Subject: laser welding station for battery packs

We equip small firms that assemble lithium battery packs. They need a three-axis gantry laser welding station that joins busbars to terminals. We expect to sell 150 a year.

A pack with its fixture measures up to 800 x 650 mm, stands up to 280 mm high and weighs up to 200 kg. It is loaded from the front. The joints lie on its top face, 50 to 280 mm above the table. They are rings up to 15 mm across, welded at 200 mm/s under argon. The head must travel at 400 mm/s in plan and 250 mm/s up and down, and return to a joint within 0.05 mm. The vertical slide must carry 20 kg on top of the welding head, for later tools.

Our laser is a 1.5 kW continuous fibre source in a 19 inch rack case, 446 wide, 640 deep and 4U high. Its fibre may not be bent tighter than a radius of 200 mm. The site has air at 6 bar, argon at 2 bar and 230 V single phase at 32 A. The machine may draw 7 kW; its water chiller has its own socket.

Everything, with chiller, hoses and two operator screens in any position, must fit a bay 3.1 m wide and 2.5 m deep. Without the chiller it may weigh 650 kg. The electrics follow EN 60204-1. The user provides a laser-safe room, but the laser must never fire past the table's front edge.

To sell at 48,000 euros, we can spend 9,000 on frame, gantry and covers, fitted. The maker is an ordinary machine builder with machining, sheet metal, welding, sawing and coating. It has outside suppliers for castings, mouldings, forgings, extrusions, gears, springs and circuit boards.

## Design

**What the packs ask for**

The beam has to reach 800 x 650 mm with some margin, so I give it 900 x 740. I estimate the head at 18 kg, the slide that carries it at 21 kg and the bridge at 63 kg. With the 20 kg payload, 122 kg moves in depth, 59 kg sideways and 38 kg up and down. Reaching 400 mm/s in 0.2 s takes 2 m/s².

**Move the head, not the pack**

A moving table would sweep 650 mm of pack through 650 mm of travel, out over the operator's edge. The pack alone would need 200 x 2 = 400 N. A moving bridge never shifts more than 122 kg.

A one-sided arm would leave the table more open. At 800 mm reach, however, slide, head and payload of 59 kg make 463 N m on rails 88 mm apart, and its tip moves nine times as far as its bearings give. A bridge on two Y modules, 1,396 mm apart, avoids that. Each side has its own motor, because a carriage with blocks only 84 mm apart cannot keep so wide a bridge square.

**Rings are drawn by mirrors**

If the axes drew the ring, 200 mm/s on a 7.5 mm radius would mean 5.3 m/s², or 650 N for 122 kg, reversing about eight times a second. That would shake the whole machine at every joint. Two galvanometer mirrors above an f 254 lens do it at about 23 degrees a second, of 1,500 available. The argon nozzle has a 22 mm bore, which clears the ring.

**A bridge that must not twist**

Head and payload, taken at the beam, hang 425 mm ahead of the bridge plate's middle and twist it with 38 x 9.81 x 0.425 = 158 N m. The slide adds about 30. A plate of 178 x 25.4 alone would let the beam sink about 1.2 mm at mid-span. A closed aluminium box of 178 x 51 x 6.35 has nearly four times the plate's torsional stiffness. Screwed on behind, it brings the sag to about 0.25 mm.

Pins locate the bridge at its right end. The left end has slots with 3 mm of float each way, which take up the spacing of the Y modules.

**Screws, motors and rails**

A toothed belt on a 100 mm pulley circumference, without a reducer, would give a 1.27 N m servo only 72 N. X needs 59 x 2 + 40 = 158 N. Ball screws give enough:

- X, lead 20: 0.9 x 2π x 1.27 / 0.020 = 359 N, against 158 N.
- Y, lead 20, two motors: 718 N, against 122 x 2 + 80 = 324 N. On the heavier side, one motor's 359 N meets 82 x 2 + 40 = 204 N.
- Z, lead 5: 1,436 N, against 38 x (9.81 + 2) + 40 = 489 N, and a little more while the head lifts the fibre's mast.

Drag and the inertia of screw and motor come on top, so I estimate that X uses 0.8 of its 1.27 N m. At lead 5, X would have to turn at 4,800 rpm, and these motors are rated at 3,000. At lead 20 it turns at 1,200. With a core of about 16.8 mm and 1,134 mm between bearings, it whirls at (30/π)(3.927/1.134)² x 0.0042 x 5,170 = 2,490 rpm. Z would sink without power, so its motor has a spring brake.

Each module has two size 15 rails with two blocks each. The worst place is the Y carriage on the heavier side. About 210 N m over 84 mm puts 1.25 kN on a block, plus 0.2 kN of weight. The blocks are rated at 11.4 kN.

**Cabinet, table and columns**

The bay decides that laser, drives and PC live under the table. The weight limit rules out granite: a slab of 1.55 x 1.3 x 0.1 m weighs 584 kg. The base is a welded frame of 63.5 x 3 box tube under a 12.7 mm aluminium table. Six slotted 90 x 90 columns carry the Y modules. Their slots also hold the cable ducts.

**Fibre and cables**

The cables of bridge, slide and head run in three drag chains. The chains bend at about 50 to 70 mm, far too tight for the fibre. It therefore runs outside them, with the gas and water sleeve, over two saddles of 200 mm radius. One saddle stands on a fixed pole. The other stands on a mast that travels with X and is lifted by the head over the upper part of its stroke.

**Stopping the laser**

The emergency stop opens two contactors in series, removes drive torque, drops the Z brake and opens the laser's interlock. A switch on each Y module opens the same interlock over the front 72 mm of travel, where the scan field would pass the table's edge.

The contact on the laser room's door opens it too, because the beam could blind or burn someone who walks in. It can't share a relay: the emergency stop's would cut the laser's mains at every loading, and the Y switches' closes again by itself. A third safety relay reads the contact on two channels, either of which opens the loop, and keeps it open until a reset button is pressed. Contact and button are wired to one plug, for a socket on the cabinet's rear. Without the plug the laser can't fire. Plug and button come with the station, but aren't in the model yet. The button is fixed outside the room, out of reach from within, where the whole room can be seen, so that nobody can free the laser while standing inside.

**Making 150 a year within the cost aim**

The cost aim leaves no room for press tools or machined castings, so:

- Skins, panels and ducts are laser-cut, folded and powder coated.
- Frame tubes are sawn and welded.
- Module troughs and covers are aluminium extrusions. The narrow trough serves both Y modules and Z, some 400 m a year, which carries a die. Only floor and rail seats are milled.
- Carriages, saddles, risers and optical blocks are milled from 6061.
- Lens barrel and window ring are turned.

Servos, screws, rails, bearings, chains, optics, laser, switchgear and chiller are bought.

**Assembly and service**

The frame is welded and coated, then fitted out while its top is open. Table, columns and beam plates follow, then Y modules, bridge, X, cross slide and Z. The head is built on a clean bench and hung last, before chains and fibre. The left columns are tightened only after the bridge has run from end to end.

Side panels lift off after two screws, and a rear hatch opens on the laser's connections. The protective window comes off with its ring after four screws. Grease nipples are reached from the carriages' sides.

**Check against the brief**

- Plan travel: met, 900 x 740. The laser may fire over 900 x 668 of it, so a pack of full depth has only 18 mm to spare.
- Pack height: met. The Z module's lower end stays 316 above the table. Loading from the front: met, with 1,256 between the column feet.
- Joint height: met. The nozzle travels from 35 to 445 above the table.
- Ring and welding speed: met for bore and mirrors; weld quality to be tested.
- Axis speeds: met, at 1,200 rpm for X and Y and 3,000 for Z, the motor's full rated speed.
- 20 kg payload: met. Thrust and blocks carry it. A later tool would have nothing to hang from, so the head shelf has four M6 holes in its underside, between the nozzle's cheeks and the Z module. Even with the tool's weight at the beam, 188 mm ahead of them, 37 N m over 26 mm puts 0.8 kN on a screw, and 8 mm of thread holds over ten times that.
- 200 kg on the table: to be tested. The table rests on separate pads, so a concentrated load will make it sag. How far has to be worked out, and pads added if the focus suffers.
- Return within 0.05 mm: to be tested. A give of 0.01 mm between the Y blocks becomes 0.06 mm of height at the beam, 487 mm away, so the blocks need a specified preload or a wider spacing. Warming by 5 °C also lengthens 900 mm of screw by 0.05 mm, which needs a correction.
- Fibre radius: met on the saddles; the free bow between them to be tested in the corners of travel.
- Air and argon: to be tested. Regulators take 8 bar and fittings 10, but the valves' rating is still to be confirmed.
- Supply: met at working load, 22 + 3 + 2.5 = 27.5 A of 32, or 6.3 kW of 7; without the servos, the rated loads come to 5.0 + 0.2 + 0.3 = 5.5 kW. The axes stand while the laser fires.
- Bay: met, 2.80 x 2.20 m with the screens swung and the hoses laid.
- Mass: estimated at 490 kg; to be tested on a scale.
- EN 60204-1: the main switch is 605 mm up, above the required 600 if the feet are set no more than 5 mm lower; the rest to be tested.
- Front edge: the interlock is provided; its trip point to be tested. There the scan field ends 4 mm inside the edge at focus. With the nozzle slide off and the head raised, its outer rays slant on past the edge. That is a miss until the field is narrowed, with the loop's delay at 400 mm/s allowed for.
- Cost: not costed; due before release, against the 9,000 euros. Tool-free sheet metal, standard columns and a shared module serve it.

Some weak spots stay open. With the payload, X's load has about 13 times its motor's inertia, and the heavier Y side's some 15, so tuning needs care and the drives' permitted ratio must be confirmed. The mast lifter passes the X cover with only 4 mm; the tolerances there are still to be added up. A few mirror blocks may need fitting to their pins, unless the holes' pitch gets a closer tolerance.

The door contact's part of the interlock loop has not been tried with the laser, and that I don't accept, because a fault in it could blind or burn someone who walks in. No station is released until a trial with the laser shows that the contact opens the loop on each of its two channels and keeps it open until it is reset by hand.

design.py (build123d, millimetres) builds the pieces and their assembly, and ends with product, the parts list, where each made piece names the folder of its shop programs. Its other words: bodies: what moves as one, the first standing still; joins: how the copies of a body hold; joints: a tree, each at 0 in the pose drawn; stops: copies that meet at the end of a range; loops: pins that close a linkage; couples: gears, screws, belts and cables; followers: pushed along until they touch; cables: drawn only; order: each copy with the way it comes from, and how far; show: about six seconds of the product at work; beside: lies by the product; carries: the load of its use; yearly: how many are made in a year; spec: the ratings, loads, sizes and flows of such a product; drives: what moves each axis; tools: tool points with their payload. Part 1 of 8:

FILE: design.py
"""Three-axis gantry laser welding station: cabinet, twin Y modules, X bridge, Z slide, galvanometer head, monitors and chiller."""

import math
from contextlib import contextmanager
from dataclasses import dataclass

from build123d import *


# Stock
SHEET, SHEET_2, SHEET_3 = 1.52, 1.9, 3.04
PLATE_5, PLATE_6, PLATE_8, PLATE_10, PLATE_13, PLATE_16, PLATE_19, PLATE_25 = 4.76, 6.35, 7.94, 9.53, 12.7, 15.88, 19.05, 25.4
TUBE, TUBE_WALL, TUBE_R = 63.5, 3, 4.5
BEND_R = 2
CORNER_R, MILLED_R = 3, 5.5

# Metric screws: pitch, tap drill, clearance hole, counterbore, ISO 4762 head and key
PITCH = {3: 0.5, 4: 0.7, 5: 0.8, 6: 1, 8: 1.25, 10: 1.5, 16: 2}
TAP_DRILL = {3: 2.5, 4: 3.3, 5: 4.2, 6: 5, 8: 6.8, 10: 8.5, 16: 14}
CLEAR = {3: 3.4, 4: 4.5, 5: 5.5, 6: 6.6, 8: 9, 10: 11}
SINK = {3: 6.2, 4: 7.8, 5: 9.5, 6: 11, 8: 14.5, 10: 17.5}
HEAD = {3: 5.5, 4: 7, 5: 8.5, 6: 10, 8: 13, 10: 16}
KEY = {3: 2.5, 4: 3, 5: 4, 6: 5, 8: 6, 10: 8}
LOW_KEY = {3: 2, 4: 2.5, 5: 3, 6: 4, 8: 5}
LEAD_IN, REAM_STOCK = 0.5, 0.2
CLINCH_HOLE = 5.4  # self-clinching nut M4
SHORT_DOWEL, KEY_PIN, KEY_PIN_OUT = (6, 16), (3, 8), 3  # ISO 2338
DIAMOND_PIN, DIAMOND_PIN_HEAD = (6.03, 16), (5.97, 8)  # the shank is 6 u6, a press fit in 6 H7 in aluminium
DIAMOND_PIN_LAND, DIAMOND_PIN_FLANK, DIAMOND_PIN_OUT = 1.2, 30, 7.5
GREASE_THREAD, GREASE_NIPPLE_L, GREASE_HOLE, GREASE_GUN_D, NUT_GALLERY_L = 6, 6, 3, 7, 38

# Cabinet
HALF_W, DEPTH, BOTTOM, TABLE_Z = 775, 1300, 70, 655
FRAME_TOP = TABLE_Z - PLATE_13 - PLATE_8
SKIN_TOP = FRAME_TOP + SHEET
SILL, LINTEL = BOTTOM + TUBE, FRAME_TOP - TUBE
SIDE_X = HALF_W - SHEET - TUBE / 2
INNER_X = SIDE_X - TUBE / 2
FRAME_FRONT, FRAME_BACK = 104, DEPTH - SHEET
TOE_Z, TOE_Y = 110, 30
PORTAL_X, PORTAL_Z, PORTAL_R, WALL_Y = 634, 558, 35, 160
WALL_LAP = 12
CROSS_Y = (220, 740, FRAME_BACK - TUBE / 2)
INNER_POST_X = 318
NAME_PLATE = (530, 49)
FOOT_X, FOOT_INSET, FOOT_D, FOOT_H, FOOT_RUBBER = 680, 28, 90, 120, 8
PAD_EDGES = ((CROSS_Y[0] + TUBE / 2, 1), (CROSS_Y[2] - TUBE / 2, -1))
FOOT_PAD, MIDDLE_PAD = (100, 200), (80, 60)
CASTOR_X, CASTOR_INSET, CASTOR_HOLES, CASTOR_PLATE, CASTOR_TRAIL, WHEEL_D, WHEEL_W = 668, 150, 48, 60, 23, 50, 30
SCREW_PAD = (40, 60)
TABLE_SINK = 13.44  # ISO 10642 M6
FLOOR_Z = SILL + SHEET_2
FLOOR_LAP = 20
DIAMOND_X, DIAMOND_Z, DIAMOND_PITCH, DIAMOND_SLOT = 450, 311, (14, 14.5), (20, 6)
PANEL_Y0, PANEL_Y1, PANEL_LIP, PANEL_GAP = 169, 1210, 30, 7
PANEL_Y, PANEL_SCREWS, PANEL_SCREW_Z = (PANEL_Y0 + PANEL_Y1) / 2, 640, LINTEL - SCREW_PAD[0] / 2
CLEAT, CLEAT_SLOT, CLEAT_INSET = (8, 30), (9.5, 42), 17
PANEL_HOOKS, HOOK_BITE, HOOK_W, HOOK_FOOT = 800, 3, 10, 26
PULL, PULL_CUT, PULL_DEPTH, PULL_Z = (96, 32), (88, 25), 20, 487
PANEL_VENT_Y, PANEL_VENT_Z, PANEL_VENT_PITCH, PANEL_SLOT = 700, 243, (19, 12), (20, 4.5)
HATCH_X, HATCH_W, HATCH_LAP, HATCH_SCREWS = 530, 300, 20, 380
HATCH_Z, FAN_Z = (SILL + LINTEL) / 2, 460
SIDE_PORT, TABLE_PORT, TABLE_PORT_D = (64, 449), (0, 1200), 50
SERVICE_AT, SERVICE, SERVICE_SCREWS, SERVICE_EARTH_X = (-120, 395), (300, 340), 290, -220  # the opening behind the laser
REAR_PORTS = {"fibre": (120, 330), "gas": (200, 330), "flow": (-60, 170), "return": (-130, 170), "mains": (230, 535)}
MAIN_SWITCH, MAINS_PLUGS, MAINS_PLUG_R = (REAR_PORTS["mains"][0], 605), ((240, 1600), (-1400, 1000)), 32  # EN 60204-1: 0.6 m high or more
SWITCH_BOX, SWITCH_BOX_DROP, SWITCH_BOX_WALL, SWITCH_LID, MAIN_SWITCH_BODY = (90, 150, 48), 35, 2, 20, (54, 54, 46)
SWITCH_BOX_SCREWS, SWITCH_LID_SCREWS, SWITCH_LID_SINK, SWITCH_GLAND = (68, 40), (76, 136), 14, (10, 27)
REGULATOR_AT, REGULATOR, REGULATOR_HOLES, REGULATOR_PORT = ((95, 510), (95, 415)), (40, 40, 42), 52, (30, 22)  # air, argon
REGULATOR_DROP, REGULATOR_GAUGE = 12, (38, 16)
GAS_INLETS, GAS_INLET_THREAD = [(x + 72, z - 42) for x, z in REGULATOR_AT], 14
WATER_UNIONS, WATER_UNION_THREAD, WATER_TUBE_D = ((0, 170), (50, 170)), 20, 10
INTERLOCK_SOCKET, INTERLOCK_THREAD, INTERLOCK_L = (150, 250), 16, 14  # for the contact on the laser room's door

# Door
DOOR_X, DOOR_Z0, DOOR_Z1, DOOR_DEPTH, DOOR_GAP = 264, 124, 506, 20, 2
DOOR_SIDE = 14  # lets the laser's rack ears pass the open door
DOOR_Z = (DOOR_Z0 + DOOR_Z1) / 2
DOOR_VENT_Z, DOOR_VENT_PITCH, DOOR_SLOT = 184, (30, 9.5), (18, 4.5)
HINGE_X, HINGE_Y, HINGE_PIN, HINGE_SHOULDER, HINGE_PLAY, LUG_W = 252, 170, 6, 6, 0.5, 26
LATCH_X, LATCH_Z, LATCH, LATCH_CUT = -226, 312, (32, 115), (26, 105)
LATCH_AXIS_Z = LATCH_Z + 38
DOOR_OPEN, HINGE_WASHER, KEEPER_X = 105, 1.6, -270
HINGE_Z = (DOOR_Z0 - HINGE_WASHER, DOOR_Z1 + HINGE_WASHER + 1.5)
STAY_X, STAY_Y, STAY_W = 30, (172, 215), 19  # the pins on door and sill

# Buttons
BUTTON_X, BUTTON_Z, BUTTON_PITCH, BUTTON_HOLE = 704, 455, 43.5, 22.3  # IEC 60947-5-1 D22 holes
BUTTON_NOTCH = (24.1, 3.2)  # IEC 60947-5-1 key notch
BUTTON_WINDOW, BUTTON_WELL, WELL_OPENING, WELL_DEPTH, BUTTON_SCREWS = (58, 286), (80, 310), (46, 254), 11, 272
BUTTON_Y = SHEET + WELL_DEPTH - 2 * SHEET_2

# Inside the cabinet
LASER, LASER_Y, SHELF_H, SHELF_W, SHELF_FLANGE = (446, 640, 175), 240, 60, 400, 25
LASER_Z, LASER_WATER_Z = FLOOR_Z + SHELF_H, 250
RACK_W, RACK_HOLES, RACK_OPENING = 482.6, (465, 101.6), 450  # IEC 60297 19 inch rack, 4U
PC, PC_AT, PC_HOLES = (200, 380, 180), (-540, 700), (220, 300)
GEAR_X = INNER_POST_X + TUBE / 2 + PLATE_8 + PLATE_5  # face of the electrical plate
GEAR_Z0, GEAR_Z1, GEAR_LIP, GEAR_SCREW_Z = 150, 556, 22, (200, 506)
DRIVE, DRIVE_AT, DRIVE_HOLES = (40, 150, 130), [(y, 440) for y in (310, 370, 430, 490)], 162
SUPPLY_AT, SUPPLY_PLATE, SUPPLY_SCREWS = [(640, 460), (850, 460)], (140, 128), 112
CABLE_WAY, CABLE_WAY_D, EARTH_STUD, EARTH_NUT_H, SUPPLY_WASHER = (1190, 372), 60, (1190, 260), 4.7, 0.5
EARTH_COLLAR, EARTH_WASHER = (12, 2), 0.6
TABLE_EARTH, BEAM_EARTH_X = (728, 250), 35  # inside the ducts
FRONT_EARTH, REAR_EARTH, DOOR_EARTH_X, COVER_EARTH_Z, BRIDGE_EARTH_X, SLIDE_EARTH = (255, 300), (670, 1100), 200, 350, 725, (25, 1585)
BOARD, BOARD_AT, BOARD_HOLES, BOARD_RISE = (120, 90, 1.6), (1080, 460), (110, 80), 10
BOARD_TERMINALS, BOARD_HEADER = (11.5, 38), 52
DIN_AT, DIN_LENGTH, DIN_HOLES = (765, 260), 530, 506  # EN 60715 rail 35 x 7.5
RAIL_DEVICES = {  # places, size, poles
    "Circuit breaker": ([980], (36, 82, 76), 2),
    "Control breaker": ([930], (18, 82, 76), 2),
    "Drive breaker": ([905], (18, 82, 76), 2),
    "Contactor": ([868, 820], (45, 78, 92), 4),
    "Safety relay": ([782, 757, 1012], (22.5, 100, 118), 4),  # emergency stop, beam zone, room door
    "Brake relay": ([735], (15.5, 78, 70), 2),
    "Terminal row": ([660], (124, 56, 54), 15),
    "Earth terminals": ([562], (58, 56, 54), 7),
}
DRIVE_SOCKETS = {"mains": (-10, 50), "inputs": (-10, 5), "motor": (-10, -45), "torque off": (10, 50), "control": (10, 15), "encoder": (10, -45)}
FILTER, FILTER_AT, FILTER_HOLES = (60, 110, 45), (1120, 260), 124
VALVE_AT, OUTLET_H, BRANCH_PITCH = [(270, 250), (390, 250)], 38, 12  # air, argon

# Columns
COLUMN, COLUMN_X, COLUMN_Y, COLUMN_GRID = 90, 698, (378, 798, 1218), 45
SLOT_MOUTH, SLOT_LIP, SLOT_WIDE, SLOT_DEEP = 10, 4.5, 20, 13.5  # slot 10 profile
COLUMN_FOOT, COLUMN_FOOT_HOLES, COLUMN_FOOT_SINK = 140, 114, 10.8
MODULE_Z = 1174
COLUMN_Z0, COLUMN_Z1 = TABLE_Z + PLATE_16, MODULE_Z - PLATE_19
DUCT_Y, DUCT_TOE_Y, DUCT_Z, DUCT_SCREW_Z = 277, 232, (656, 726, 767, 1150), (700, 1095)
DUCT_PORT = (685, 277)

# Linear modules: x along the trough from the motor plate, y across, z up from the trough's underside
MODULE_H, END_T, AXIS_Z = 76, 12, 38
FLOOR_T, SEAT_Z, SHOULDER_Z, WALL_Z, WALL_T, SEAT_STOCK = 9, 18, 21, 44, 10, 0.5
COVER_T, COVER_LIP_Z, PORT_BOSS = 2.5, 58, 10
CARRIAGE_L, CARRIAGE_TOP, WING_Z, EAR_T, EAR_Z, EAR_SCREWS = 150, 70, 56, 14, 80, 110
BLOCK_SPACING, RAIL_START = 84, 80
HOUSING_L, HOUSING_H, HOUSING_SCREWS, HOUSING_PLAY = 46, 44, 28, 0.05
GREASE_Z, BLOCK_PORT_X = 51, 25
BLOCK_DOWEL_X, END_DOWEL_Z = 56, 9
BEARING_X, FIXED_BEARING, FLOATING_BEARING = 50, (12, 32, 10), (10, 26, 8)  # 7201 and 6000
BLOCK_X0, BLOCK_X1, BLOCK_W, BLOCK_TOE_Z, BLOCK_SCREW_X, BLOCK_SCREW_Y = 28, 75, 62, 17, (36, 66), 24
CAP, CAP_T, CAP_SCREWS, CAP_BORE, CAP_GAP = 40, PLATE_6, 30, 25, 0.5
SPACER_D, SPACER_L, LOCK_NUT_L = 17, 6, 7
DRIVE_END_D, DRIVE_END_X, JOURNAL_X = 10, 21, 36
COUPLING_D, COUPLING_X = 30, (1, 35)
BUFFER_D, BUFFER_L, BUFFER_Z, BUFFER_STUD, PILLAR_FLATS = 12, 6, 63, 8, 10
SWITCH, SWITCH_SCREWS, SWITCH_Z, SWITCH_GAP, OVERTRAVEL = (26, 8, 22), 12, 28, 1, 2
SERVO, SERVO_PILOT, SERVO_CIRCLE, SERVO_SHAFT, SERVO_FLANGE_T = 60, 50, 70, (14, 30), 7  # 60 frame AC servo
SERVO_L, BRAKE_SERVO_L, ENCODER_L = 68, 94, 22
RATED_TORQUE, PEAK_TORQUE = 1.27, 3.8  # N m
ROTOR_D, POWER_PLUG, BRAKE_PLUG, PLUG_H = 29, 26, 66, 12


@dataclass(frozen=True)
class Nut:
    """A flanged ball nut to DIN 69051 form B."""

    screw: float
    body: float
    length: float
    flange: float
    flat: float
    circle: float
    bolt: int
    housing: float


@dataclass(frozen=True)
class Module:
    """A linear module; at is where its carriage stands, home and zone the place and side of those switches, pillar what its far buffer stands on."""

    name: str
    size: str
    width: float
    length: float
    nut: Nut
    lead: float
    stroke: tuple
    at: float
    fixings: tuple
    home: tuple
    limit_side: int
    zone: tuple = ()
    pillar: float = 0

    @property
    def switches(self):
        """The carriage's edge reaches a limit switch just beyond each end of the stroke, and has 9 to 12 to stop in before the buffer."""
        near, far = [(end + s * (CARRIAGE_L / 2 + OVERTRAVEL), self.limit_side) for end, s in zip(self.stroke, (-1, 1))]
        return [switch for switch in (near, self.home, self.zone, far) if switch]

    @property
    def half(self):
        return self.width / 2

    @property
    def rail_y(self):
        return self.half - WALL_T - 19

    @property
    def floor_y(self):
        return self.rail_y - 12

    @property
    def ear_y(self):
        return self.half + 1 + EAR_T / 2

    @property
    def span(self):
        return 2 * self.ear_y + EAR_T

    @property
    def rail_length(self):
        return self.length - RAIL_START - 5

    @property
    def rail_middle(self):
        return RAIL_START + self.rail_length / 2

    @property
    def rail_holes(self):
        count = int((self.rail_length - 36) // PROFILE_RAIL_PITCH) + 1
        return [self.rail_middle + PROFILE_RAIL_PITCH * (k - (count - 1) / 2) for k in range(count)]

    @property
    def fixing_holes(self):
        return [(x, y) for x in self.fixings for y in (-20, 20)]

    @property
    def trough_ports(self):
        return [(s * y, z) for y, z in ((self.half - 5.5, 37), (self.half - 17, 10)) for s in (-1, 1)]

    @property
    def end_dowels(self):
        return [(s * (self.rail_y - 2), END_DOWEL_Z) for s in (-1, 1)]

    @property
    def cover_ports(self):
        return [(s * (self.half - 5.5), 70) for s in (-1, 1)]


NUT_16, NUT_20, NUT_FLANGE_T = Nut(16, 28, 57, 48, 40, 38, 5, 51), Nut(20, 36, 57, 58, 44, 47, 6, 70), 10
GANTRY_LEAD = 20  # keeps the long X and Y screws well under their whirling speed
Y_MODULE = Module("Y", "146", 146, 1000, NUT_16, GANTRY_LEAD, (168, 908), 776, (130, 400, 670, 940), (122, 1), 1, zone=(165, 1))  # over the zone switch the scan field would pass the table's edge, and the laser is locked out
X_MODULE = Module("X", "172", 172, 1190, NUT_20, GANTRY_LEAD, (170, 1070), 638, (130, 380, 630, 880, 1130), (990, -1), 1, pillar=25)  # the head stays a finger's gap, ISO 13854, off the left Y module
Z_MODULE = Module("Z", "146", 146, 675, NUT_16, 5, (170, 580), 390, (110, 230, 350), (122, -1), -1)
Y_START, X_START, Z_START = 334, 570, 1658
SPEED = {"x": 400, "y": 400, "z": 250}  # mm a second

# Bridge and cross slide
BRIDGE_MIDDLE = Y_START + Y_MODULE.at
BRIDGE_Y = BRIDGE_MIDDLE - CARRIAGE_L / 2
BRIDGE_Z, BRIDGE_L, BRIDGE_H = MODULE_Z + EAR_Z + PLATE_16, 1510, 177.8
X_AXIS_Z = 1366
RISER_X, RISER_T, RISER_FOOT, RISER_H, RISER_NOSE = 712, 50, 120, 170, 35
BRIDGE_SCREW_X, BRIDGE_DOWEL_X, BRIDGE_SCREW_Z, DOWEL = 701, 726, (40, 145), (6, 30)
RISER_SCREWS = [(-11, 20), (11, 20), (0, 90)]
BRIDGE_SINK, BRIDGE_FLOAT = 9, 3  # the left end lies on slots and takes up the span of the two Y axes
BOX_L, BOX_W, BOX_WALL, BOX_KEY_HOLE = 1370, 50.8, 6.35, 16
BOX_SCREW_X, BOX_SCREW_Z = (135, 400, 660), (25, BRIDGE_H - 25)
HEAD_X = X_START - X_MODULE.at
CROSS_BACK = BRIDGE_Y - EAR_Z
CROSS_FRONT, CROSS_TOP, CROSS_EAR_H = CROSS_BACK - PLATE_16, 1604, 56


@dataclass(frozen=True)
class Chain:
    """The link of a drag chain."""

    name: str
    pitch: float
    height: float
    width: float

    @property
    def foot(self):
        return self.height / 2

    @property
    def screws(self):
        return self.width - 26

    @property
    def reach(self):
        return self.pitch - 11


CHEEK_T, CHAIN_PIN, CHAIN_PLAY = 3, 12, 0.15
WIDE_CHAIN, SLIM_CHAIN = Chain("Wide", 42, 28, 66), Chain("Slim", 38.4, 22, 48)
Y_CHAIN_X, Y_CHAIN_START, Y_TRAY_END, TRAY_BRACKET_Y = 827, 354, 1225, (356, 650, 950, 1200)
X_CHAIN_Y, X_CHAIN_START, X_TRAY, X_TRAY_SCREWS = BRIDGE_Y + 50, 645, (-620, 700), (-560, -260, 40, 340, 640)
Z_CHAIN_X, Z_CHAIN_START = HEAD_X + 126, 1597
SETTLING = {"x": 32, "y": 25, "z": 11}
TRAY_LIP, TRAY_MARGIN = 14, 4

# Scan head: x from the Z module's middle, y and z as in the product
SADDLE_Y, SADDLE_Z = CROSS_FRONT - EAR_Z - PLATE_13, Z_START - Z_MODULE.at
HEAD_HALF, HEAD_FRONT, HEAD_BACK, SHELF_Z, HOOD_Z, HOOD_STANDOFF = 75, 468, 660, 1222, 1315, 50
HOOD_TOP = HOOD_Z + HOOD_STANDOFF + SHEET_2
LENS_X, LENS_Y, BEAM_X, BEAM_BORE = 0, 623, -24, 22
GALVO_D, GALVO_L, GALVO_REACH, GALVO_COLLAR, GALVO_KEY, SCAN_ANGLE = 28, 58, 25, (38, 8), 17.5, 9
FIRST_MIRROR, SECOND_MIRROR, MIRROR_T, MIRROR_CORNER = (26, 22), (26, 36), 2, 4  # across and along the shaft
SEAT, SEAT_EAR, SEAT_T, SEAT_SCREWS, SEAT_SLIT = 42, 12, 12, 32, 1.5
MIRROR_DEPTH = GALVO_REACH + GALVO_L - SEAT_T  # with its collar on the seat, a galvanometer holds its mirror this far inside the block
BEAM_Z, SCANNER_FRONT = HOOD_Z - MIRROR_DEPTH, LENS_Y - MIRROR_DEPTH
CHAMBER, CHAMBER_R, SHELF_BORE = (BEAM_X - 22, LENS_X + 26, LENS_Y - 24, LENS_Y + 24, BEAM_Z + 22), 9, 66  # clear of a 14 mm beam at full swing
SCANNER_DOWELS, OPTIC_DOWELS = [(60, 630), (-60, 580)], [(-22, 676), (0, 836)]
WATER_X, WATER_Y, WATER_Z, PLUG_THREAD_L = -62, HEAD_BACK - 26, (1256, 1292), 16
HOOD_POSTS, HOOD_PORT, HOOD_PORT_D = [(-50, 562), (50, 562), (50, 646)], (32, 26), 16
COVER_SCREW_Y, COVER_SCREW_Z = (560, 648), 1245
FRONT_SCREW_X, FRONT_SCREW_Z = 54, (1231, 1244)
COVER_POST, COVER_POST_SCREW = (12.7, 25.4, 31), 18
COVER_SEAM = HEAD_FRONT + 60
DRIVER, DRIVER_AT, DRIVER_HOLES = (40, 40, 80), (-46, 516), 50
GUSSET_L, GUSSET_H, GUSSET_NOSE, GUSSET_SCREWS = 126, 104, 22, (25, 80)
SHELF_SCREW_X = (-45, 0, 45)
TOOL_SCREWS, TOOL_SCREW_Y = (100, 26), 811  # for later tools, under the shelf
OPTIC_HALF, OPTIC_BACK, OPTIC_TOP, COLLIMATOR_Y, CAMERA_Y = 30, 844, 1305, 736, 813
OPTIC_SCREW_Y, CARTRIDGE_D, CARTRIDGE_SCREWS, FLANGE_SCREWS = (698, 776), 32, 42, 40
DICHROIC_KEY, CAMERA_KEY, COLLIMATOR_PILOT = (18, 11), (18, -11), (36, 3)  # each cartridge fits its own seat only, and one way round
COLLIMATOR_D, COLLIMATOR_Z = 44, (1432, 1469, 1494, 1661)
FIBRE_PLUG_D, FIBRE_THREAD, FIBRE_WATER_Z, FIBRE_NIPPLE, FIBRE_BOOT_L = 15.5, 30, (1530, 1570), 22, 70  # QBH plug
CAMERA_PLUG_H, CAMERA_PLUG_X = 34, 8
CAMERA_TUBE_D, CAMERA_FLANGE, CAMERA_SCREWS, CAMERA_Z, CAMERA = 30, (54, 5), 30, 1360, 30
C_MOUNT, CAMERA_BORE, RELIEF_D, RELIEF_W = (25.4, 0.794, 4.5), 20, 24, 1.6  # 1-32 UN of the C and CS mounts
DOUBLET_SEAT, DOUBLET_RIM = (25.1, 9), 5.7  # puts the focus on the sensor, 12.5 above the camera's flange
BARREL_D, BARREL_NECK_D, BARREL_BORE, BARREL_H, BARREL_NECK_H, BARREL_ROOF = 134, 124, 110, 48, 20, 8
BARREL_SCREWS, LENS_THREAD, WINDOW, RING_BORE, RING_CIRCLE = 71, 85, (116, 3), 110, 125  # M85 x 1 lens thread
BARREL_PILOT, PILOT_PLAY, PILOT_ROOM, RING_T, RING_FLARE = (92, 3), 0.04, 0.5, 8.5, 2
LENS_NOSE, LENS_NECK, LENS_CELL, LENS_CLEAR = (64, 12), (90, 13), (108, 42), 102
WINDOW_SEAL, SEAL_SQUEEZE = (112, 2), 0.4
WINDOW_SEAT, WINDOW_SEAT_H = WINDOW[0] + 0.3, WINDOW[1] + WINDOW_SEAL[1] - SEAL_SQUEEZE
HANGER_X, HANGER_Y, HANGER_Z = 66, (472, 494, 530), (1044, 1135)
KNIFE_Y, KNIFE_Z, KNIFE, KNIFE_SCREWS, KNIFE_PORT_X = 508, (1116, 1060), (31.75, 25.4), [(-8, -6.5), (-8, 6.5)], -38
JET_D, JET_PITCH, JET_COUNT, KNIFE_GALLERY_Y = 0.6, 7, 13, 8.5  # together the jets are narrower than the inlet, so they run sonic
KNIFE_HALF = HANGER_X - PLATE_10 / 2
NOZZLE_Y, NOZZLE_Z, NOZZLE_BLOCK_W = (718, 764, 788), (903, 1000, 1135), 34.925
NOZZLE_SCREW_Z, SLIDE_SCREW_Z, SLIDE_W, FINGER_Z, FINGER_D, FINGER_BORE = (920, 984), (942, 968), 28, 893, 38, 22
SLIDE_SLOT = (16, 5.5)
GALLERY_Z, GALLERY_L, GAS_PORT_L = FINGER_Z - PLATE_13 / 2, 50, 7
GALLERY_MOUTH = (0, LENS_Y - FINGER_D / 2, GALLERY_Z)
GAS_PORT_Y = GALLERY_MOUTH[1] + GALLERY_L - 1  # as far back as the gallery's drill reaches

# Poles
POLE_D, POLE_WALL, POLE_FLANGE, POLE_SCREWS, POLE_PORT = 31.75, 3, 60, 44, 14
TOWER_AT, TOWER_Z, TOWER_D, TOWER_LENS_Z, TOWER_LENS_H, TOWER_CIRCLE = (688, 93), 1680, 50, 1844, 44, 46
TOWER_CAP_H = 7
POLE_GROMMET_ROOM = 22
TOWER_TIE_L, TOWER_TERMINAL_Z = 3 * TOWER_LENS_H + TOWER_CAP_H + 8, TOWER_LENS_Z - 30
REAR_POLE_AT, REAR_POLE_TOP, REAR_FOOT, REAR_FOOT_SCREWS = (-114, 1282), 1912, (114, 50), (88, 24)
REAR_FOOT_Y = DEPTH - REAR_FOOT[1] / 2 - REAR_POLE_AT[1]
MAST_AT, MAST_TOP = (HEAD_X - 14, 998), 1994
MAST_BRACKET_W, MAST_BRACKET_DROP, MAST_BRACKET_SCREWS = 120, 56, 80
MAST_LIFT, MAST_POST_D, MAST_POST_THREAD = 240, 19.05, 22
MAST_BUSH, MAST_BUSH_FLANGE, MAST_BUSH_CIRCLE = (25.4, 19.5, 140), (56, 8), 44
LIFT_ROD_X, LIFT_ROD_D, LIFT_ROD_THREAD = -93, 7.94, 11
LIFTER_Z, LIFTER_W, LIFTER_SCREW_Z = 1280, 24, (1294, 1308)
ROD_END, ROD_END_BALL, ROD_END_STUD = (8, 24, 9), (10.4, 12), (42, 25)  # ISO 12240-4 K, M8
FIBRE_R, FIBRE_ARC, FIBRE_SADDLE_W, REAR_TILT, MAST_TILT = 200, 45, 50, 15, -10
RIM_D, RIM_X = 9.525, 23
LINER, LINER_LAP, SADDLE_HOOK_D, SADDLE_HOOK, SADDLE_HOOK_R = (36, 1), 2, 5, (33, 29), 8
REAR_HOOK_ANGLE, MAST_HOOK_ANGLE, SPARE_FIBRE_TURNS = 55, -20, 4
FIBRE_D, SLEEVE_D, FIBRE_LANE, SLEEVE_LANE, TIE, TIE_BITE = 10, 20, 10, -6, (3.6, 1.2), 0.3
BUNDLE_Y, BUNDLE_WAY = DEPTH + FIBRE_R + 10, ((45, 680), (0, 820), (-45, 960), (-75, 1100), (-105, 1240), (-117, 1440), (-129, 1640))  # a tie at every second point

# Monitors
ARM, ARM_WALL, ARM_R, PIVOT, POST_X, POST_TOP = 25.4, 2, 3, (806, 66), 1052, 1104
STUB_Z, STUB_END, ARM_GUSSET, ARM_TAIL, FRICTION_T = 583, 866, 60, 18, 2
PIN_D, PIN_HOLE, PIN_THREAD_L, BUSH_D, BUSH_HOLE, CLAMP_W = 16.7, 17, 18, 20.9, 21, 30
ARM_Z = STUB_Z + ARM + FRICTION_T
WALL_PLATE_W, WALL_PLATE_Z, WALL_SCREWS, WALL_SCREW_Z = 76, (500, 600), 56, (514, 566)
MONITOR, MONITOR_Z, SMALL_MONITOR, SMALL_MONITOR_Z = (418, 276, 40), 831, (190, 160, 38), 1052
BEZELS, ARM_SWING, TUBE_PLUG = (12, 17), (-90, 90), (2, 13)
ARM_STOP_Y, ARM_STOP_Z = 30, (585, 614)
SCREEN_LAP, SCREEN_ROOM = 5, 1.5
VESA, VESA_PLATE = 75, 100  # VESA MIS-D

# Chiller
CHILLER, CHILLER_AT, CHILLER_LID = (615, 790, 1020), (-1225, 315), 37
CHILLER_SEAM, CHILLER_CATCH, CHILLER_PLUGS = (50, 680), (190, 648), (660, 273, (0, 839))
CHILLER_DISPLAY, CHILLER_SWITCH, CHILLER_GAUGE = (-119, 829), (187, 821), (187, 697)
CHILLER_CASTORS, CHILLER_EYES = (445, 640), (545, 715)
CHILLER_PORTS = [(x, 820) for x in (-100, -40, 20, 80)]
GUARD_D, GUARD_H = 440, 78
GRILLE, GRILLE_PITCH, GRILLE_COUNT, GRILLE_Z = (38, 32), (48, 38), (12, 12), 364

# Bought: profile rail
PROFILE_RAIL_WR = 15  # rail width
PROFILE_RAIL_HR = 15  # rail height
PROFILE_RAIL_WAIST = 11  # rail width between the ball tracks
PROFILE_RAIL_PITCH = 60  # rail holes' pitch
PROFILE_RAIL_HOLE = 4.5  # rail's screw hole
PROFILE_RAIL_HEAD = 7.5  # counterbore diameter
PROFILE_RAIL_SINK = 5.3  # counterbore depth
PROFILE_RAIL_H = 28  # height from the rail's underside to the carriage's top
PROFILE_RAIL_GAP = 4.3  # carriage's height above the rail's underside
PROFILE_RAIL_W = 34  # carriage width
PROFILE_RAIL_BODY = 34  # carriage width below the flange; W where it has none
PROFILE_RAIL_FLANGE = 7  # flange thickness
PROFILE_RAIL_LC = 61.4  # carriage length over its end caps
PROFILE_RAIL_LB = 39.4  # length of its steel block
PROFILE_RAIL_BX = 26  # carriage holes' pitch along the rail
PROFILE_RAIL_BY = 26  # carriage holes' pitch across
PROFILE_RAIL_TH = 4  # carriage holes' thread
PROFILE_RAIL_DEEP = 5  # carriage holes' thread depth

# Bought: emergency stop
EMERGENCY_STOP_D = 22  # threaded body in the hole
EMERGENCY_STOP_COLLAR = 29.5  # collar diameter
EMERGENCY_STOP_COLLAR_H = 11  # collar height
EMERGENCY_STOP_HEAD = 40  # mushroom head diameter
EMERGENCY_STOP_HEAD_H = 19  # head height
EMERGENCY_STOP_RISE = 39  # head's top above the panel, without a key
EMERGENCY_STOP_TRAVEL = 5  # travel to the latch
EMERGENCY_STOP_KEY_D = 0  # lock barrel in the head, 0 for twist release
EMERGENCY_STOP_PANEL = SHEET_2  # panel thickness that it is drawn for
EMERGENCY_STOP_MAX_PANEL = 5  # thickest panel
EMERGENCY_STOP_NUT = 29  # fixing ring diameter
EMERGENCY_STOP_NUT_H = 6  # fixing ring height
EMERGENCY_STOP_DEEP = 47  # depth behind the panel's front, without solder tabs
EMERGENCY_STOP_BLOCK_W = 10  # width of one contact block
EMERGENCY_STOP_BLOCK_L = 38  # length of the contact blocks
EMERGENCY_STOP_BLOCKS = 2  # contact blocks side by side
EMERGENCY_STOP_SCREW = 5.5  # head of a terminal screw, turned from behind (0: solder tabs)
EMERGENCY_STOP_TERM_W = 0  # solder tab's width (0: screw terminals)
EMERGENCY_STOP_TERM_T = 0  # solder tab's thickness
EMERGENCY_STOP_TERM_L = 0  # solder tab's length

# Bought: industrial push button
INDUSTRIAL_PUSH_BUTTON_BEZEL = 29.5  # bezel diameter
INDUSTRIAL_PUSH_BUTTON_BEZEL_H = 11  # bezel height
INDUSTRIAL_PUSH_BUTTON_THREAD = 22  # barrel thread, major diameter
INDUSTRIAL_PUSH_BUTTON_BUTTON = 22.5  # button diameter
INDUSTRIAL_PUSH_BUTTON_RAISE = 0  # button's top above the bezel
INDUSTRIAL_PUSH_BUTTON_TRAVEL = 4  # button travel
INDUSTRIAL_PUSH_BUTTON_PANEL = SHEET_2  # panel thickness for which the nut is drawn
INDUSTRIAL_PUSH_BUTTON_BLOCKS = [-10, 0]  # x of each contact block's middle
INDUSTRIAL_PUSH_BUTTON_BLOCK_L = 40  # contact block length, along y
INDUSTRIAL_PUSH_BUTTON_DEPTH = 52  # depth behind the panel's front

# Bought: fan
FAN_S = 120  # side of the square frame
FAN_T = 25  # depth of the frame
FAN_P = 105  # pitch of the four screw holes
FAN_HOLE = 4.3  # screw hole
FAN_FL = 4  # thickness of each of the two flanges
FAN_BORE = 115.6  # air duct's inner diameter
FAN_HUB = 42  # rotor hub's diameter
FAN_BLADES = 7  # blades
FAN_ARMS = 4  # struts that hold the motor
FAN_ARM = 3.4  # depth of the struts
FAN_WIRE = 1.5  # lead's outer diameter

# Bought: power supply enclosed
POWER_SUPPLY_ENCLOSED_L = 159  # length
POWER_SUPPLY_ENCLOSED_W = 97  # width
POWER_SUPPLY_ENCLOSED_H = 30  # height
POWER_SUPPLY_ENCLOSED_HOLES = [[-58.5, -38.5], [-58.5, 38.5], [58.5, -38.5], [58.5, 38.5]]  # threaded holes in the base, x and y
POWER_SUPPLY_ENCLOSED_THREAD = 3  # their thread
POWER_SUPPLY_ENCLOSED_SCREW_IN = 2  # how deep a screw may enter the base
POWER_SUPPLY_ENCLOSED_ENDS = 7  # screw terminals
POWER_SUPPLY_ENCLOSED_PITCH = 9.5  # terminals, centre to centre
POWER_SUPPLY_ENCLOSED_STEP = 17  # length of the terminals' end
POWER_SUPPLY_ENCLOSED_VENTS = [16, 10]  # ventilation holes along and across
POWER_SUPPLY_ENCLOSED_VENT_X = -8.5  # middle of the ventilation holes
POWER_SUPPLY_ENCLOSED_FAN = []  # fan diameter; none if it cools by itself

# Bought: push in elbow
PUSH_IN_ELBOW_TUBE = 6  # tube outside diameter
PUSH_IN_ELBOW_D = 5  # thread diameter, major
PUSH_IN_ELBOW_PITCH = 0.8  # thread pitch
PUSH_IN_ELBOW_LT = 4  # thread length
PUSH_IN_ELBOW_HEX = 8  # width across flats
PUSH_IN_ELBOW_HEX_H = 4  # height of the hexagon
PUSH_IN_ELBOW_BODY = 12.8  # body diameter
PUSH_IN_ELBOW_AXIS_H = 13.0  # height of the tube's axis over the seat
PUSH_IN_ELBOW_REACH = 21  # from the thread's axis to the collar's end
PUSH_IN_ELBOW_COLLAR = 2.5  # height of the release collar over the body
PUSH_IN_ELBOW_INSERT = 17  # depth that the tube goes in, from the collar's end
PUSH_IN_ELBOW_ORIFICE = 2.5  # narrowest bore

# Bought: push in fitting
PUSH_IN_FITTING_TUBE = 6  # tube outside diameter
PUSH_IN_FITTING_D = 5  # thread diameter, major
PUSH_IN_FITTING_PITCH = 0.8  # thread pitch
PUSH_IN_FITTING_LT = 4  # thread length
PUSH_IN_FITTING_HEX = 12  # width across flats
PUSH_IN_FITTING_HEX_H = 4  # height of the hexagon
PUSH_IN_FITTING_BODY = 11.8  # body diameter
PUSH_IN_FITTING_H = 16.5  # height of the body over the seat
PUSH_IN_FITTING_COLLAR = 2.5  # height of the release collar over the body
PUSH_IN_FITTING_INSERT = 17  # depth that the tube goes in, from the collar's top
PUSH_IN_FITTING_ORIFICE = 2.5  # narrowest bore

# Bought: external circlip
EXTERNAL_CIRCLIP_T = 1  # ring thickness
EXTERNAL_CIRCLIP_LUG = 3.3  # height of the lugs, across the ring
EXTERNAL_CIRCLIP_B = 1.8  # ring's width opposite the gap
EXTERNAL_CIRCLIP_HOLE = 1.5  # plier holes
EXTERNAL_CIRCLIP_WIDE = 3.0  # width of a lug, along the ring
EXTERNAL_CIRCLIP_GROOVE = 9.6  # groove diameter
EXTERNAL_CIRCLIP_GAP = 2.4  # gap between the lugs, fitted

# Bought: solenoid valve
SOLENOID_VALVE_D = 9.728  # that thread, major diameter
SOLENOID_VALVE_DE = 9.728  # thread of the exhausts, G1/8, major diameter
SOLENOID_VALVE_DEEP = 8  # thread depth
SOLENOID_VALVE_BODY = 44  # length of the metal body
SOLENOID_VALVE_TALL = 27  # the body, from port face to port face
SOLENOID_VALVE_W = 18  # thickness
SOLENOID_VALVE_OUTLETS = [0]  # outlet A along x
SOLENOID_VALVE_SUPPLY = -8.0  # supply P along x
SOLENOID_VALVE_EXHAUSTS = [8.0]  # exhaust R along x
SOLENOID_VALVE_PILOT = 12  # length of the pilot block by the coil
SOLENOID_VALVE_COVER = 5  # length of the block at the other end
SOLENOID_VALVE_COIL = 26  # coil, length and height
SOLENOID_VALVE_COILS = [1]  # coils: 1 at +x, -1 at -x
SOLENOID_VALVE_HOLE = 3.3  # mounting hole
SOLENOID_VALVE_HX = 17.5  # mounting holes, each side of the middle
SOLENOID_VALVE_HY = 9.0  # mounting holes, from the spool's axis towards the outlets; negative towards the supply

# Bought: slot nut
SLOT_NUT_THREAD = 5  # thread diameter
SLOT_NUT_L = 22  # length along the groove
SLOT_NUT_W = 15  # width under the lips
SLOT_NUT_B = 7.5  # thickness under the lips
SLOT_NUT_EDGE = 5  # height of the upright sides, above the bevels
SLOT_NUT_NECK = 9.7  # width of the rib that stands in the opening
SLOT_NUT_RIB = 1.8  # height of that rib
SLOT_NUT_END = 8  # from the thread's axis to the near end
SLOT_NUT_BALL = 4  # diameter of the sprung ball
SLOT_NUT_OUT = 1.5  # the ball stands out, pressed in by the groove's floor

# Bought: push in fitting
VALVE_FITTING_TUBE = 6  # tube outside diameter
VALVE_FITTING_D = 9.73  # thread diameter, major
VALVE_FITTING_PITCH = 0.907  # thread pitch
VALVE_FITTING_LT = 6  # thread length
VALVE_FITTING_HEX = 13  # width across flats
VALVE_FITTING_HEX_H = 5  # height of the hexagon
VALVE_FITTING_BODY = 11.8  # body diameter
VALVE_FITTING_H = 16.5  # height of the body over the seat
VALVE_FITTING_COLLAR = 2.5  # height of the release collar over the body
VALVE_FITTING_INSERT = 17  # depth that the tube goes in, from the collar's top
VALVE_FITTING_ORIFICE = 4.5  # narrowest bore

# Bought: achromat
ACHROMAT_D = 25  # diameter, +0 -0.1
ACHROMAT_R1 = 38.55  # radius of the crown's outer face
ACHROMAT_R2 = -35.99  # radius of the cemented faces
ACHROMAT_R3 = -156.09  # radius of the flint's outer face
ACHROMAT_T1 = 5.6  # crown's thickness on the axis
ACHROMAT_T2 = 2.2  # flint's thickness on the axis

# Bought: star knob
STAR_KNOB_D = 40  # diameter over the lobes
STAR_KNOB_H = 26  # height
STAR_KNOB_HUB = 14  # hub diameter
STAR_KNOB_HUB_H = 13  # hub's face to the lobes' underside
STAR_KNOB_THREAD = 8  # thread diameter
STAR_KNOB_PITCH = 1.25  # thread pitch
STAR_KNOB_INSERT = 9  # diameter of the steel moulded in
STAR_KNOB_STUD = 20  # stud length below the hub (0: threaded bush)
STAR_KNOB_BORE = 14  # thread depth of the bush (in a knob with a stud: depth of its anchor)

# Bought: cable gland
CABLE_GLAND_D = 25  # entry thread, major diameter
CABLE_GLAND_TL = 10  # length of the entry thread, from the hexagon
CABLE_GLAND_RING = 1  # sealing ring under the hexagon, squeezed
CABLE_GLAND_S = 30  # spanner size of body and dome nut
CABLE_GLAND_H = 30  # height above the panel, tightened
CABLE_GLAND_HEX = 7.2  # top of the body's hexagon above the panel
CABLE_GLAND_NECK = 25.8  # neck inside the dome nut
CABLE_GLAND_SEAL = 21.6  # outside of the seal
CABLE_GLAND_CMAX = 17  # thickest cable
CABLE_GLAND_NS = 32  # spanner size of the locknut
CABLE_GLAND_NT = 6  # thickness of the locknut
CABLE_GLAND_PANEL = 2  # panel between sealing ring and locknut, as drawn

# Bought: ring terminal
RING_TERMINAL_HOLE = 5.3  # hole in the ring
RING_TERMINAL_B = 9.5  # ring's outer diameter
RING_TERMINAL_T = 1  # ring thickness
RING_TERMINAL_F = 8.3  # from the stud's axis to the sleeve
RING_TERMINAL_H = 13.5  # sleeve length
RING_TERMINAL_BARREL = 5.6  # barrel's outer diameter; its bore is BARREL - 2 T
RING_TERMINAL_BARRELL = 6.2  # barrel length
RING_TERMINAL_SLEEVE = 6.7  # sleeve diameter before crimping

# Bought: spring washer
SPRING_WASHER_OD = 9.2  # outer diameter, greatest
SPRING_WASHER_S = 1.2  # thickness, pressed flat
SPRING_WASHER_B = 1.8  # width of the section

# Bought: rubber grommet
RUBBER_GROMMET_HOLE = 40  # hole in the panel
RUBBER_GROMMET_T = 2  # panel thickness
RUBBER_GROMMET_BORE = 32  # bore, for the cable
RUBBER_GROMMET_OD = 48  # flange diameter
RUBBER_GROMMET_F = 2.2  # flange thickness, each side
RUBBER_GROMMET_H = 6.4  # height over all
RUBBER_GROMMET_SKIN = 0  # skin that closes the bore at the outer face, 0 if open

UP, DOWN, RIGHT, LEFT, BACK, FRONT = (0, 0, 1), (0, 0, -1), (1, 0, 0), (-1, 0, 0), (0, 1, 0), (0, -1, 0)

ADD, CUT, KEEP = Mode.ADD, Mode.SUBTRACT, Mode.INTERSECT
RISING, SINKING = (Align.CENTER, Align.CENTER, Align.MIN), (Align.CENTER, Align.CENTER, Align.MAX)
SIDES = (-1, 1)


# Features. Each works on the part that is being built.


def grid(across, along, at=(0, 0)):
    """The four corners of a rectangular pattern."""
    return [(at[0] + i * across / 2, at[1] + j * along / 2) for i in SIDES for j in SIDES]


def ring(diameter, count, start=0):
    angles = [math.radians(start + 360 * k / count) for k in range(count)]
    return [(diameter / 2 * math.cos(a), diameter / 2 * math.sin(a)) for a in angles]


def on_z(z, points):
    return [(x, y, z) for x, y in points]


def on_y(y, points):
    return [(x, y, z) for x, z in points]


def on_x(x, points):
    return [(x, y, z) for y, z in points]


def facing(points, out, x_dir=None):
    """Places whose z points out of a face."""
    return [Location(Plane(origin=p, x_dir=x_dir or (BACK if out[0] else RIGHT), z_dir=out)) for p in points]


def both_halves(half):
    """An outline from its half on the positive side."""
    return [*half, *[(-u, v) for u, v in reversed(half)]]


def outline(points, radius=0):
    with BuildSketch(mode=Mode.PRIVATE) as sketch:
        Polygon(*points, align=None)
        if radius:
            fillet(sketch.vertices(), radius)
    return sketch.sketch


def oblong(u0, u1, v0, v1, radius=0):
    return outline([(u0, v0), (u1, v0), (u1, v1), (u0, v1)], radius)


def centred(size, at=(0, 0), radius=0):
    return oblong(at[0] - size[0] / 2, at[0] + size[0] / 2, at[1] - size[1] / 2, at[1] + size[1] / 2, radius)


def slots(points, size, angle=0):
    with BuildSketch(mode=Mode.PRIVATE) as sketch:
        with Locations(*points):
            SlotOverall(*size, rotation=angle)
    return sketch.sketch


def folded(points, thickness, radius=BEND_R):
    """The section of a folded sheet; the metal lies to the left of the points."""
    near = [Vector(*p) for p in points]
    ways = [(b - a).normalized() for a, b in zip(near, near[1:])]
    lefts = [Vector(-w.Y, w.X) for w in ways]
    far = [p + (a + b) * (thickness / (1 + a.dot(b))) for p, a, b in zip(near, [lefts[0], *lefts], [*lefts, lefts[-1]])]
    with BuildSketch(mode=Mode.PRIVATE) as sketch:
        Polygon(*near, *reversed(far), align=None)
        for p, q, a, b in zip(near[1:], far[1:], ways, ways[1:]):
            outer, inner = (p, q) if a.cross(b).Z > 0 else (q, p)
            fillet(sketch.vertices().sort_by_distance(inner)[0], radius)
            fillet(sketch.vertices().sort_by_distance(outer)[0], radius + thickness)
    return sketch.sketch


def along_z(sketch, z0, z1, mode=ADD):
    """Extrudes a sketch drawn in x and y."""
    extrude(Plane.XY.offset(z0) * sketch, z1 - z0, dir=UP, mode=mode)


def along_y(sketch, y0, y1, mode=ADD):
    """Extrudes a sketch drawn in x and z."""
    extrude(Plane.XZ.offset(-y0) * sketch, y1 - y0, dir=BACK, mode=mode)


def along_x(sketch, x0, x1, mode=ADD):
    """Extrudes a sketch drawn in y and z."""
    extrude(Plane.YZ.offset(x0) * sketch, x1 - x0, dir=RIGHT, mode=mode)


def block(x0, x1, y0, y1, z0, z1, mode=ADD):
    with Locations(((x0 + x1) / 2, (y0 + y1) / 2, (z0 + z1) / 2)):
        Box(abs(x1 - x0), abs(y1 - y0), abs(z1 - z0), mode=mode)


def turned(profile, mode=ADD):
    """Revolves a profile of radii and heights about z."""
    revolve(Plane.XZ * outline(profile), Axis.Z, mode=mode)


def bosses(points, out, diameter, height):
    with Locations(*facing(points, out)):
        Cylinder(diameter / 2, height, align=RISING)


def holes(points, out, diameter, depth):
    with Locations(*facing(points, out)):
        Cylinder(diameter / 2, depth, align=SINKING, mode=CUT)


def countersinks(points, out, diameter, rim):
    with Locations(*facing(points, out)):
        Cone(diameter / 2, rim / 2, (rim - diameter) / 2, align=SINKING, mode=CUT)


def seats(points, out, diameter, depth):
    """Bores with a lead-in."""
    holes(points, out, diameter, depth)
    countersinks(points, out, diameter, diameter + 2 * LEAD_IN)


def screw_holes(points, out, size, depth, sunk=0):
    holes(points, out, CLEAR[size], depth)
    if sunk:
        holes(points, out, SINK[size], sunk)


def blind_threads(points, out, size, depth):
    holes(points, out, size, depth)
    holes(points, out, TAP_DRILL[size], depth + 3 * PITCH[size])


def dowel_holes(points, out, diameter=SHORT_DOWEL[0], depth=SHORT_DOWEL[1] / 2):
    """Blind and reamed, for a pin that goes in so far."""
    holes(points, out, diameter, depth + 1)
    holes(points, out, diameter - REAM_STOCK, depth + 3)


def hexagon(flats):
    return outline(ring(flats / math.cos(math.pi / 6), 6))


def square_tube(extruder, start, end, side=TUBE, wall=TUBE_WALL, radius=TUBE_R):
    extruder(centred((side, side), radius=radius), start, end)
    extruder(centred((side - 2 * wall, side - 2 * wall), radius=radius - wall), start, end, CUT)


def tray(width, height, depth, thickness, side_depth=0):
    """A sheet on z = 0 with four flanges that rise from it and close at relieved corners."""
    relief = thickness + BEND_R + 0.8
    for extruder, across, along, lap, rise in ((along_y, width / 2, height / 2, 0, side_depth or depth), (along_x, height / 2, width / 2, thickness + 0.5, depth)):
        extruder(folded([(-across, rise), (-across, 0), (across, 0), (across, rise)], thickness), relief - along, along - relief)
        for s in SIDES:
            extruder(oblong(s * across, s * (across - thickness), relief, rise), lap - along, along - lap)


# Frame: a weldment of box tube

TABLE_SCREWS = [(s * SIDE_X, 150) for s in SIDES] + [(x, y) for x, y in ((-INNER_POST_X, FRAME_FRONT + TUBE / 2), (INNER_POST_X, FRAME_FRONT + TUBE / 2), (0, CROSS_Y[1]), (-INNER_POST_X, CROSS_Y[2]), (INNER_POST_X, CROSS_Y[2]))]
HATCH_HOLES = [p for s in SIDES for p in grid(HATCH_W + HATCH_LAP, HATCH_SCREWS, (s * HATCH_X, HATCH_Z))]
SERVICE_HOLES = grid(SERVICE[0] + HATCH_LAP, SERVICE_SCREWS, SERVICE_AT)
SWITCH_BOX_HOLES = grid(*SWITCH_BOX_SCREWS, REAR_PORTS["mains"])
REGULATOR_SCREWS = [(x + s * REGULATOR_HOLES / 2, z - REGULATOR_DROP) for x, z in REGULATOR_AT for s in SIDES]
REAR_NUTS = HATCH_HOLES + SERVICE_HOLES + SWITCH_BOX_HOLES + REGULATOR_SCREWS
PANEL_SCREW_Y = [PANEL_Y + s * PANEL_SCREWS / 2 for s in SIDES]
PANEL_HOOK_Y = [PANEL_Y + s * PANEL_HOOKS / 2 for s in SIDES]


def make_side_rail():
    with BuildPart() as rail:
        square_tube(along_y, FRAME_FRONT, FRAME_BACK)
    return rail.part


def make_cross_rail():
    with BuildPart() as rail:
        square_tube(along_x, -INNER_X, INNER_X)
    return rail.part


def make_post():
    with BuildPart() as post:
        square_tube(along_z, SILL, LINTEL)
    return post.part


def make_foot_pad():
    """Its origin is the corner between side rail and cross rail."""
    with BuildPart() as pad:
        along_z(oblong(0, FOOT_PAD[0], 0, FOOT_PAD[1], 8), -PLATE_16 / 2, PLATE_16 / 2)
        holes([(INNER_X - FOOT_X, FOOT_INSET, PLATE_16 / 2)], UP, 16, PLATE_16)
        holes(on_z(PLATE_16 / 2, grid(CASTOR_HOLES, CASTOR_HOLES, (INNER_X - CASTOR_X, CASTOR_INSET))), UP, 6, PLATE_16)
    return pad.part


def make_middle_pad():
    with BuildPart() as pad:
        along_z(centred(MIDDLE_PAD, (0, MIDDLE_PAD[1] / 2), 8), 0, PLATE_16)
        holes([(0, FOOT_INSET, PLATE_16)], UP, 16, PLATE_16)
    return pad.part


def make_screw_pad():
    """Gives the thin-walled frame a full thread for table, side panels and electrical plate."""
    with BuildPart() as pad:
        along_z(centred(SCREW_PAD, radius=4), 0, PLATE_8)
        holes([(0, 0, PLATE_8)], UP, 6, PLATE_8)
    return pad.part


def make_panel_cleat():
    """Welded at its two ends only, where the panel's slot leaves room for the beads."""
    with BuildPart() as cleat:
        along_z(centred(CLEAT, radius=2), 0, SHEET_3)
    return cleat.part


def make_panel_hook():
    """Hangs from the top rail and comes up through the panel's upper flange; the origin is where the skin meets the rail's underside."""
    stem, throat, tip = -PANEL_LIP - 4, -PANEL_GAP - 5, HOOK_BITE - PANEL_GAP
    inner, outer = (s * CLEAT[0] / 2 - CLEAT_INSET for s in SIDES)
    with BuildPart() as hook:
        shape = [(stem, 0), (stem - HOOK_FOOT, 0), (stem - HOOK_FOOT, throat / 2), (stem - HOOK_W, throat - HOOK_W), (outer, throat - HOOK_W), (outer, tip), (inner, tip), (inner, throat), (stem, throat)]
        along_y(outline(shape, 1.5), -SHEET_3 / 2, SHEET_3 / 2)
    return hook.part


def make_column_pad():
    """A column's four screws pass through the table into it, and so into the frame."""
    with BuildPart() as pad:
        along_z(centred((COLUMN_FOOT, COLUMN_FOOT), radius=4), 0, PLATE_8)
        holes(on_z(PLATE_8, grid(COLUMN_FOOT_HOLES, COLUMN_FOOT_HOLES)), UP, 8, PLATE_8)
    return pad.part


def make_rack_strip():
    with BuildPart() as strip:
        along_z(oblong(RACK_OPENING / 2, INNER_POST_X - TUBE / 2, -LASER[2] / 2, LASER[2] / 2, CORNER_R), 0, PLATE_6)
        holes([(RACK_HOLES[0] / 2, s * RACK_HOLES[1] / 2, PLATE_6) for s in SIDES], UP, 5, PLATE_6)
    return strip.part


def make_floor():
    with BuildPart() as floor:
        front, back = CROSS_Y[0] + TUBE / 2, CROSS_Y[2] - TUBE / 2
        along_z(oblong(-INNER_X - FLOOR_LAP, INNER_X + FLOOR_LAP, front - FLOOR_LAP, back + FLOOR_LAP), 0, SHEET_2)
        for s in SIDES:
            for x, y in ((INNER_POST_X, CROSS_Y[0]), (INNER_POST_X, CROSS_Y[2]), (SIDE_X, CROSS_Y[2])):
                along_z(centred((TUBE + 12, TUBE + 12), (s * x, y), 6), 0, SHEET_2, CUT)
        holes(on_z(SHEET_2, grid(*PC_HOLES, PC_AT)), UP, CLINCH_HOLE, SHEET_2)
    return floor.part


def make_laser_shelf():
    with BuildPart() as shelf:
        half = SHELF_W / 2
        section = both_halves([(-half - SHELF_FLANGE, 0), (-half, 0), (-half, SHELF_H - SHEET_2)])
        along_y(folded(section, SHEET_2), 30, LASER[1])
    return shelf.part


def gear_holes():
    """The electrical plate's holes, by what they hold."""
    return {
        "posts": [(y, z) for y in (CROSS_Y[0], CROSS_Y[2]) for z in GEAR_SCREW_Z],
        "drives": [(y, z + s * DRIVE_HOLES / 2) for y, z in DRIVE_AT for s in SIDES],
        "supplies": [(y + u, z + v) for y, z in SUPPLY_AT for u, v in POWER_SUPPLY_ENCLOSED_HOLES],
        "supply plates": [(y, z + s * SUPPLY_SCREWS / 2) for y, z in SUPPLY_AT for s in SIDES],
        "board": grid(*BOARD_HOLES, BOARD_AT),
        "rail": [(DIN_AT[0] + s * DIN_HOLES / 2, DIN_AT[1]) for s in SIDES],
        "filter": [(FILTER_AT[0], FILTER_AT[1] + s * FILTER_HOLES / 2) for s in SIDES],
        "valves": [(y + s * SOLENOID_VALVE_HX, z + SOLENOID_VALVE_HY) for y, z in VALVE_AT for s in SIDES],
    }


def make_electrical_plate():
    at = gear_holes()
    with BuildPart() as plate:
        along_y(folded([(GEAR_LIP, GEAR_Z1), (-PLATE_5, GEAR_Z1), (-PLATE_5, GEAR_Z0), (GEAR_LIP, GEAR_Z0)], PLATE_5, 7.5), CROSS_Y[0] - 20, CROSS_Y[2] + 20)
        screw_holes(on_x(0, at["posts"]), RIGHT, 6, PLATE_5)
        screw_holes(on_x(0, [EARTH_STUD]), RIGHT, 5, PLATE_5)
        holes(on_x(0, at["supplies"]), RIGHT, 10, PLATE_5)  # room for the heads behind the supply plates
        holes(on_x(0, at["drives"] + at["supply plates"] + at["rail"] + at["filter"]), RIGHT, 4, PLATE_5)
        holes(on_x(0, at["board"] + at["valves"]), RIGHT, 3, PLATE_5)
        holes(on_x(0, [CABLE_WAY]), RIGHT, CABLE_WAY_D, PLATE_5)
    return plate.part


def make_supply_plate():
    """A supply is screwed to it from behind, and comes off with it from the front."""
    with BuildPart() as plate:
        along_z(centred(SUPPLY_PLATE, radius=CORNER_R), 0, SHEET_3)
        screw_holes(on_z(SHEET_3, POWER_SUPPLY_ENCLOSED_HOLES), UP, 3, SHEET_3)
        screw_holes([(0, s * SUPPLY_SCREWS / 2, SHEET_3) for s in SIDES], UP, 4, SHEET_3)
    return plate.part


# Cabinet skin


def make_fascia():
    with BuildPart() as fascia:
        section = [(FRAME_FRONT + 8, SKIN_TOP), (0, SKIN_TOP), (0, TOE_Z), (TOE_Y, BOTTOM), (FRAME_FRONT - 1, BOTTOM)]
        along_x(folded(section, SHEET), SHEET - HALF_W, HALF_W - SHEET)
        along_y(oblong(-PORTAL_X, PORTAL_X, 0, PORTAL_Z, PORTAL_R), 0, WALL_Y, CUT)
        along_y(centred(BUTTON_WINDOW, (BUTTON_X, BUTTON_Z), CORNER_R), 0, SHEET, CUT)
        holes(on_z(SKIN_TOP, [TOWER_AT]), UP, POLE_PORT + 6, SHEET)
    return fascia.part


def make_reveal():
    with BuildPart() as reveal:
        low = BOTTOM + SHEET
        along_y(folded(both_halves([(-PORTAL_X, low), (-PORTAL_X, PORTAL_Z)]), SHEET, PORTAL_R), SHEET, WALL_Y)
        along_x(outline([(0, TOE_Z + 4), (0, BOTTOM), (TOE_Y + 3, BOTTOM)]), -HALF_W, HALF_W, CUT)
    return reveal.part


def make_front_wall():
    reach = lambda i, j: abs(i) / 6 + abs(j) / 9.5
    field = [(i, j) for i in range(-7, 8) for j in range(-11, 12) if (i + j) % 2 and not 1.11 < reach(i, j) < 1.47]
    with BuildPart() as wall:
        section = [(WALL_Y, PORTAL_Z + WALL_LAP), (WALL_Y, BOTTOM), (CROSS_Y[0] - TUBE / 2 + 1.1, BOTTOM)]
        along_x(folded(section, SHEET), -PORTAL_X - WALL_LAP, PORTAL_X + WALL_LAP)
        along_y(oblong(-DOOR_X - DOOR_GAP, DOOR_X + DOOR_GAP, DOOR_Z0 - DOOR_GAP, DOOR_Z1 + DOOR_GAP, 1), WALL_Y, WALL_Y + SHEET, CUT)
        vents = [(s * DIAMOND_X + i * DIAMOND_PITCH[0], DIAMOND_Z + j * DIAMOND_PITCH[1]) for s in SIDES for i, j in field]
        along_y(slots(vents, DIAMOND_SLOT, 90), WALL_Y, WALL_Y + SHEET, CUT)
    return wall.part
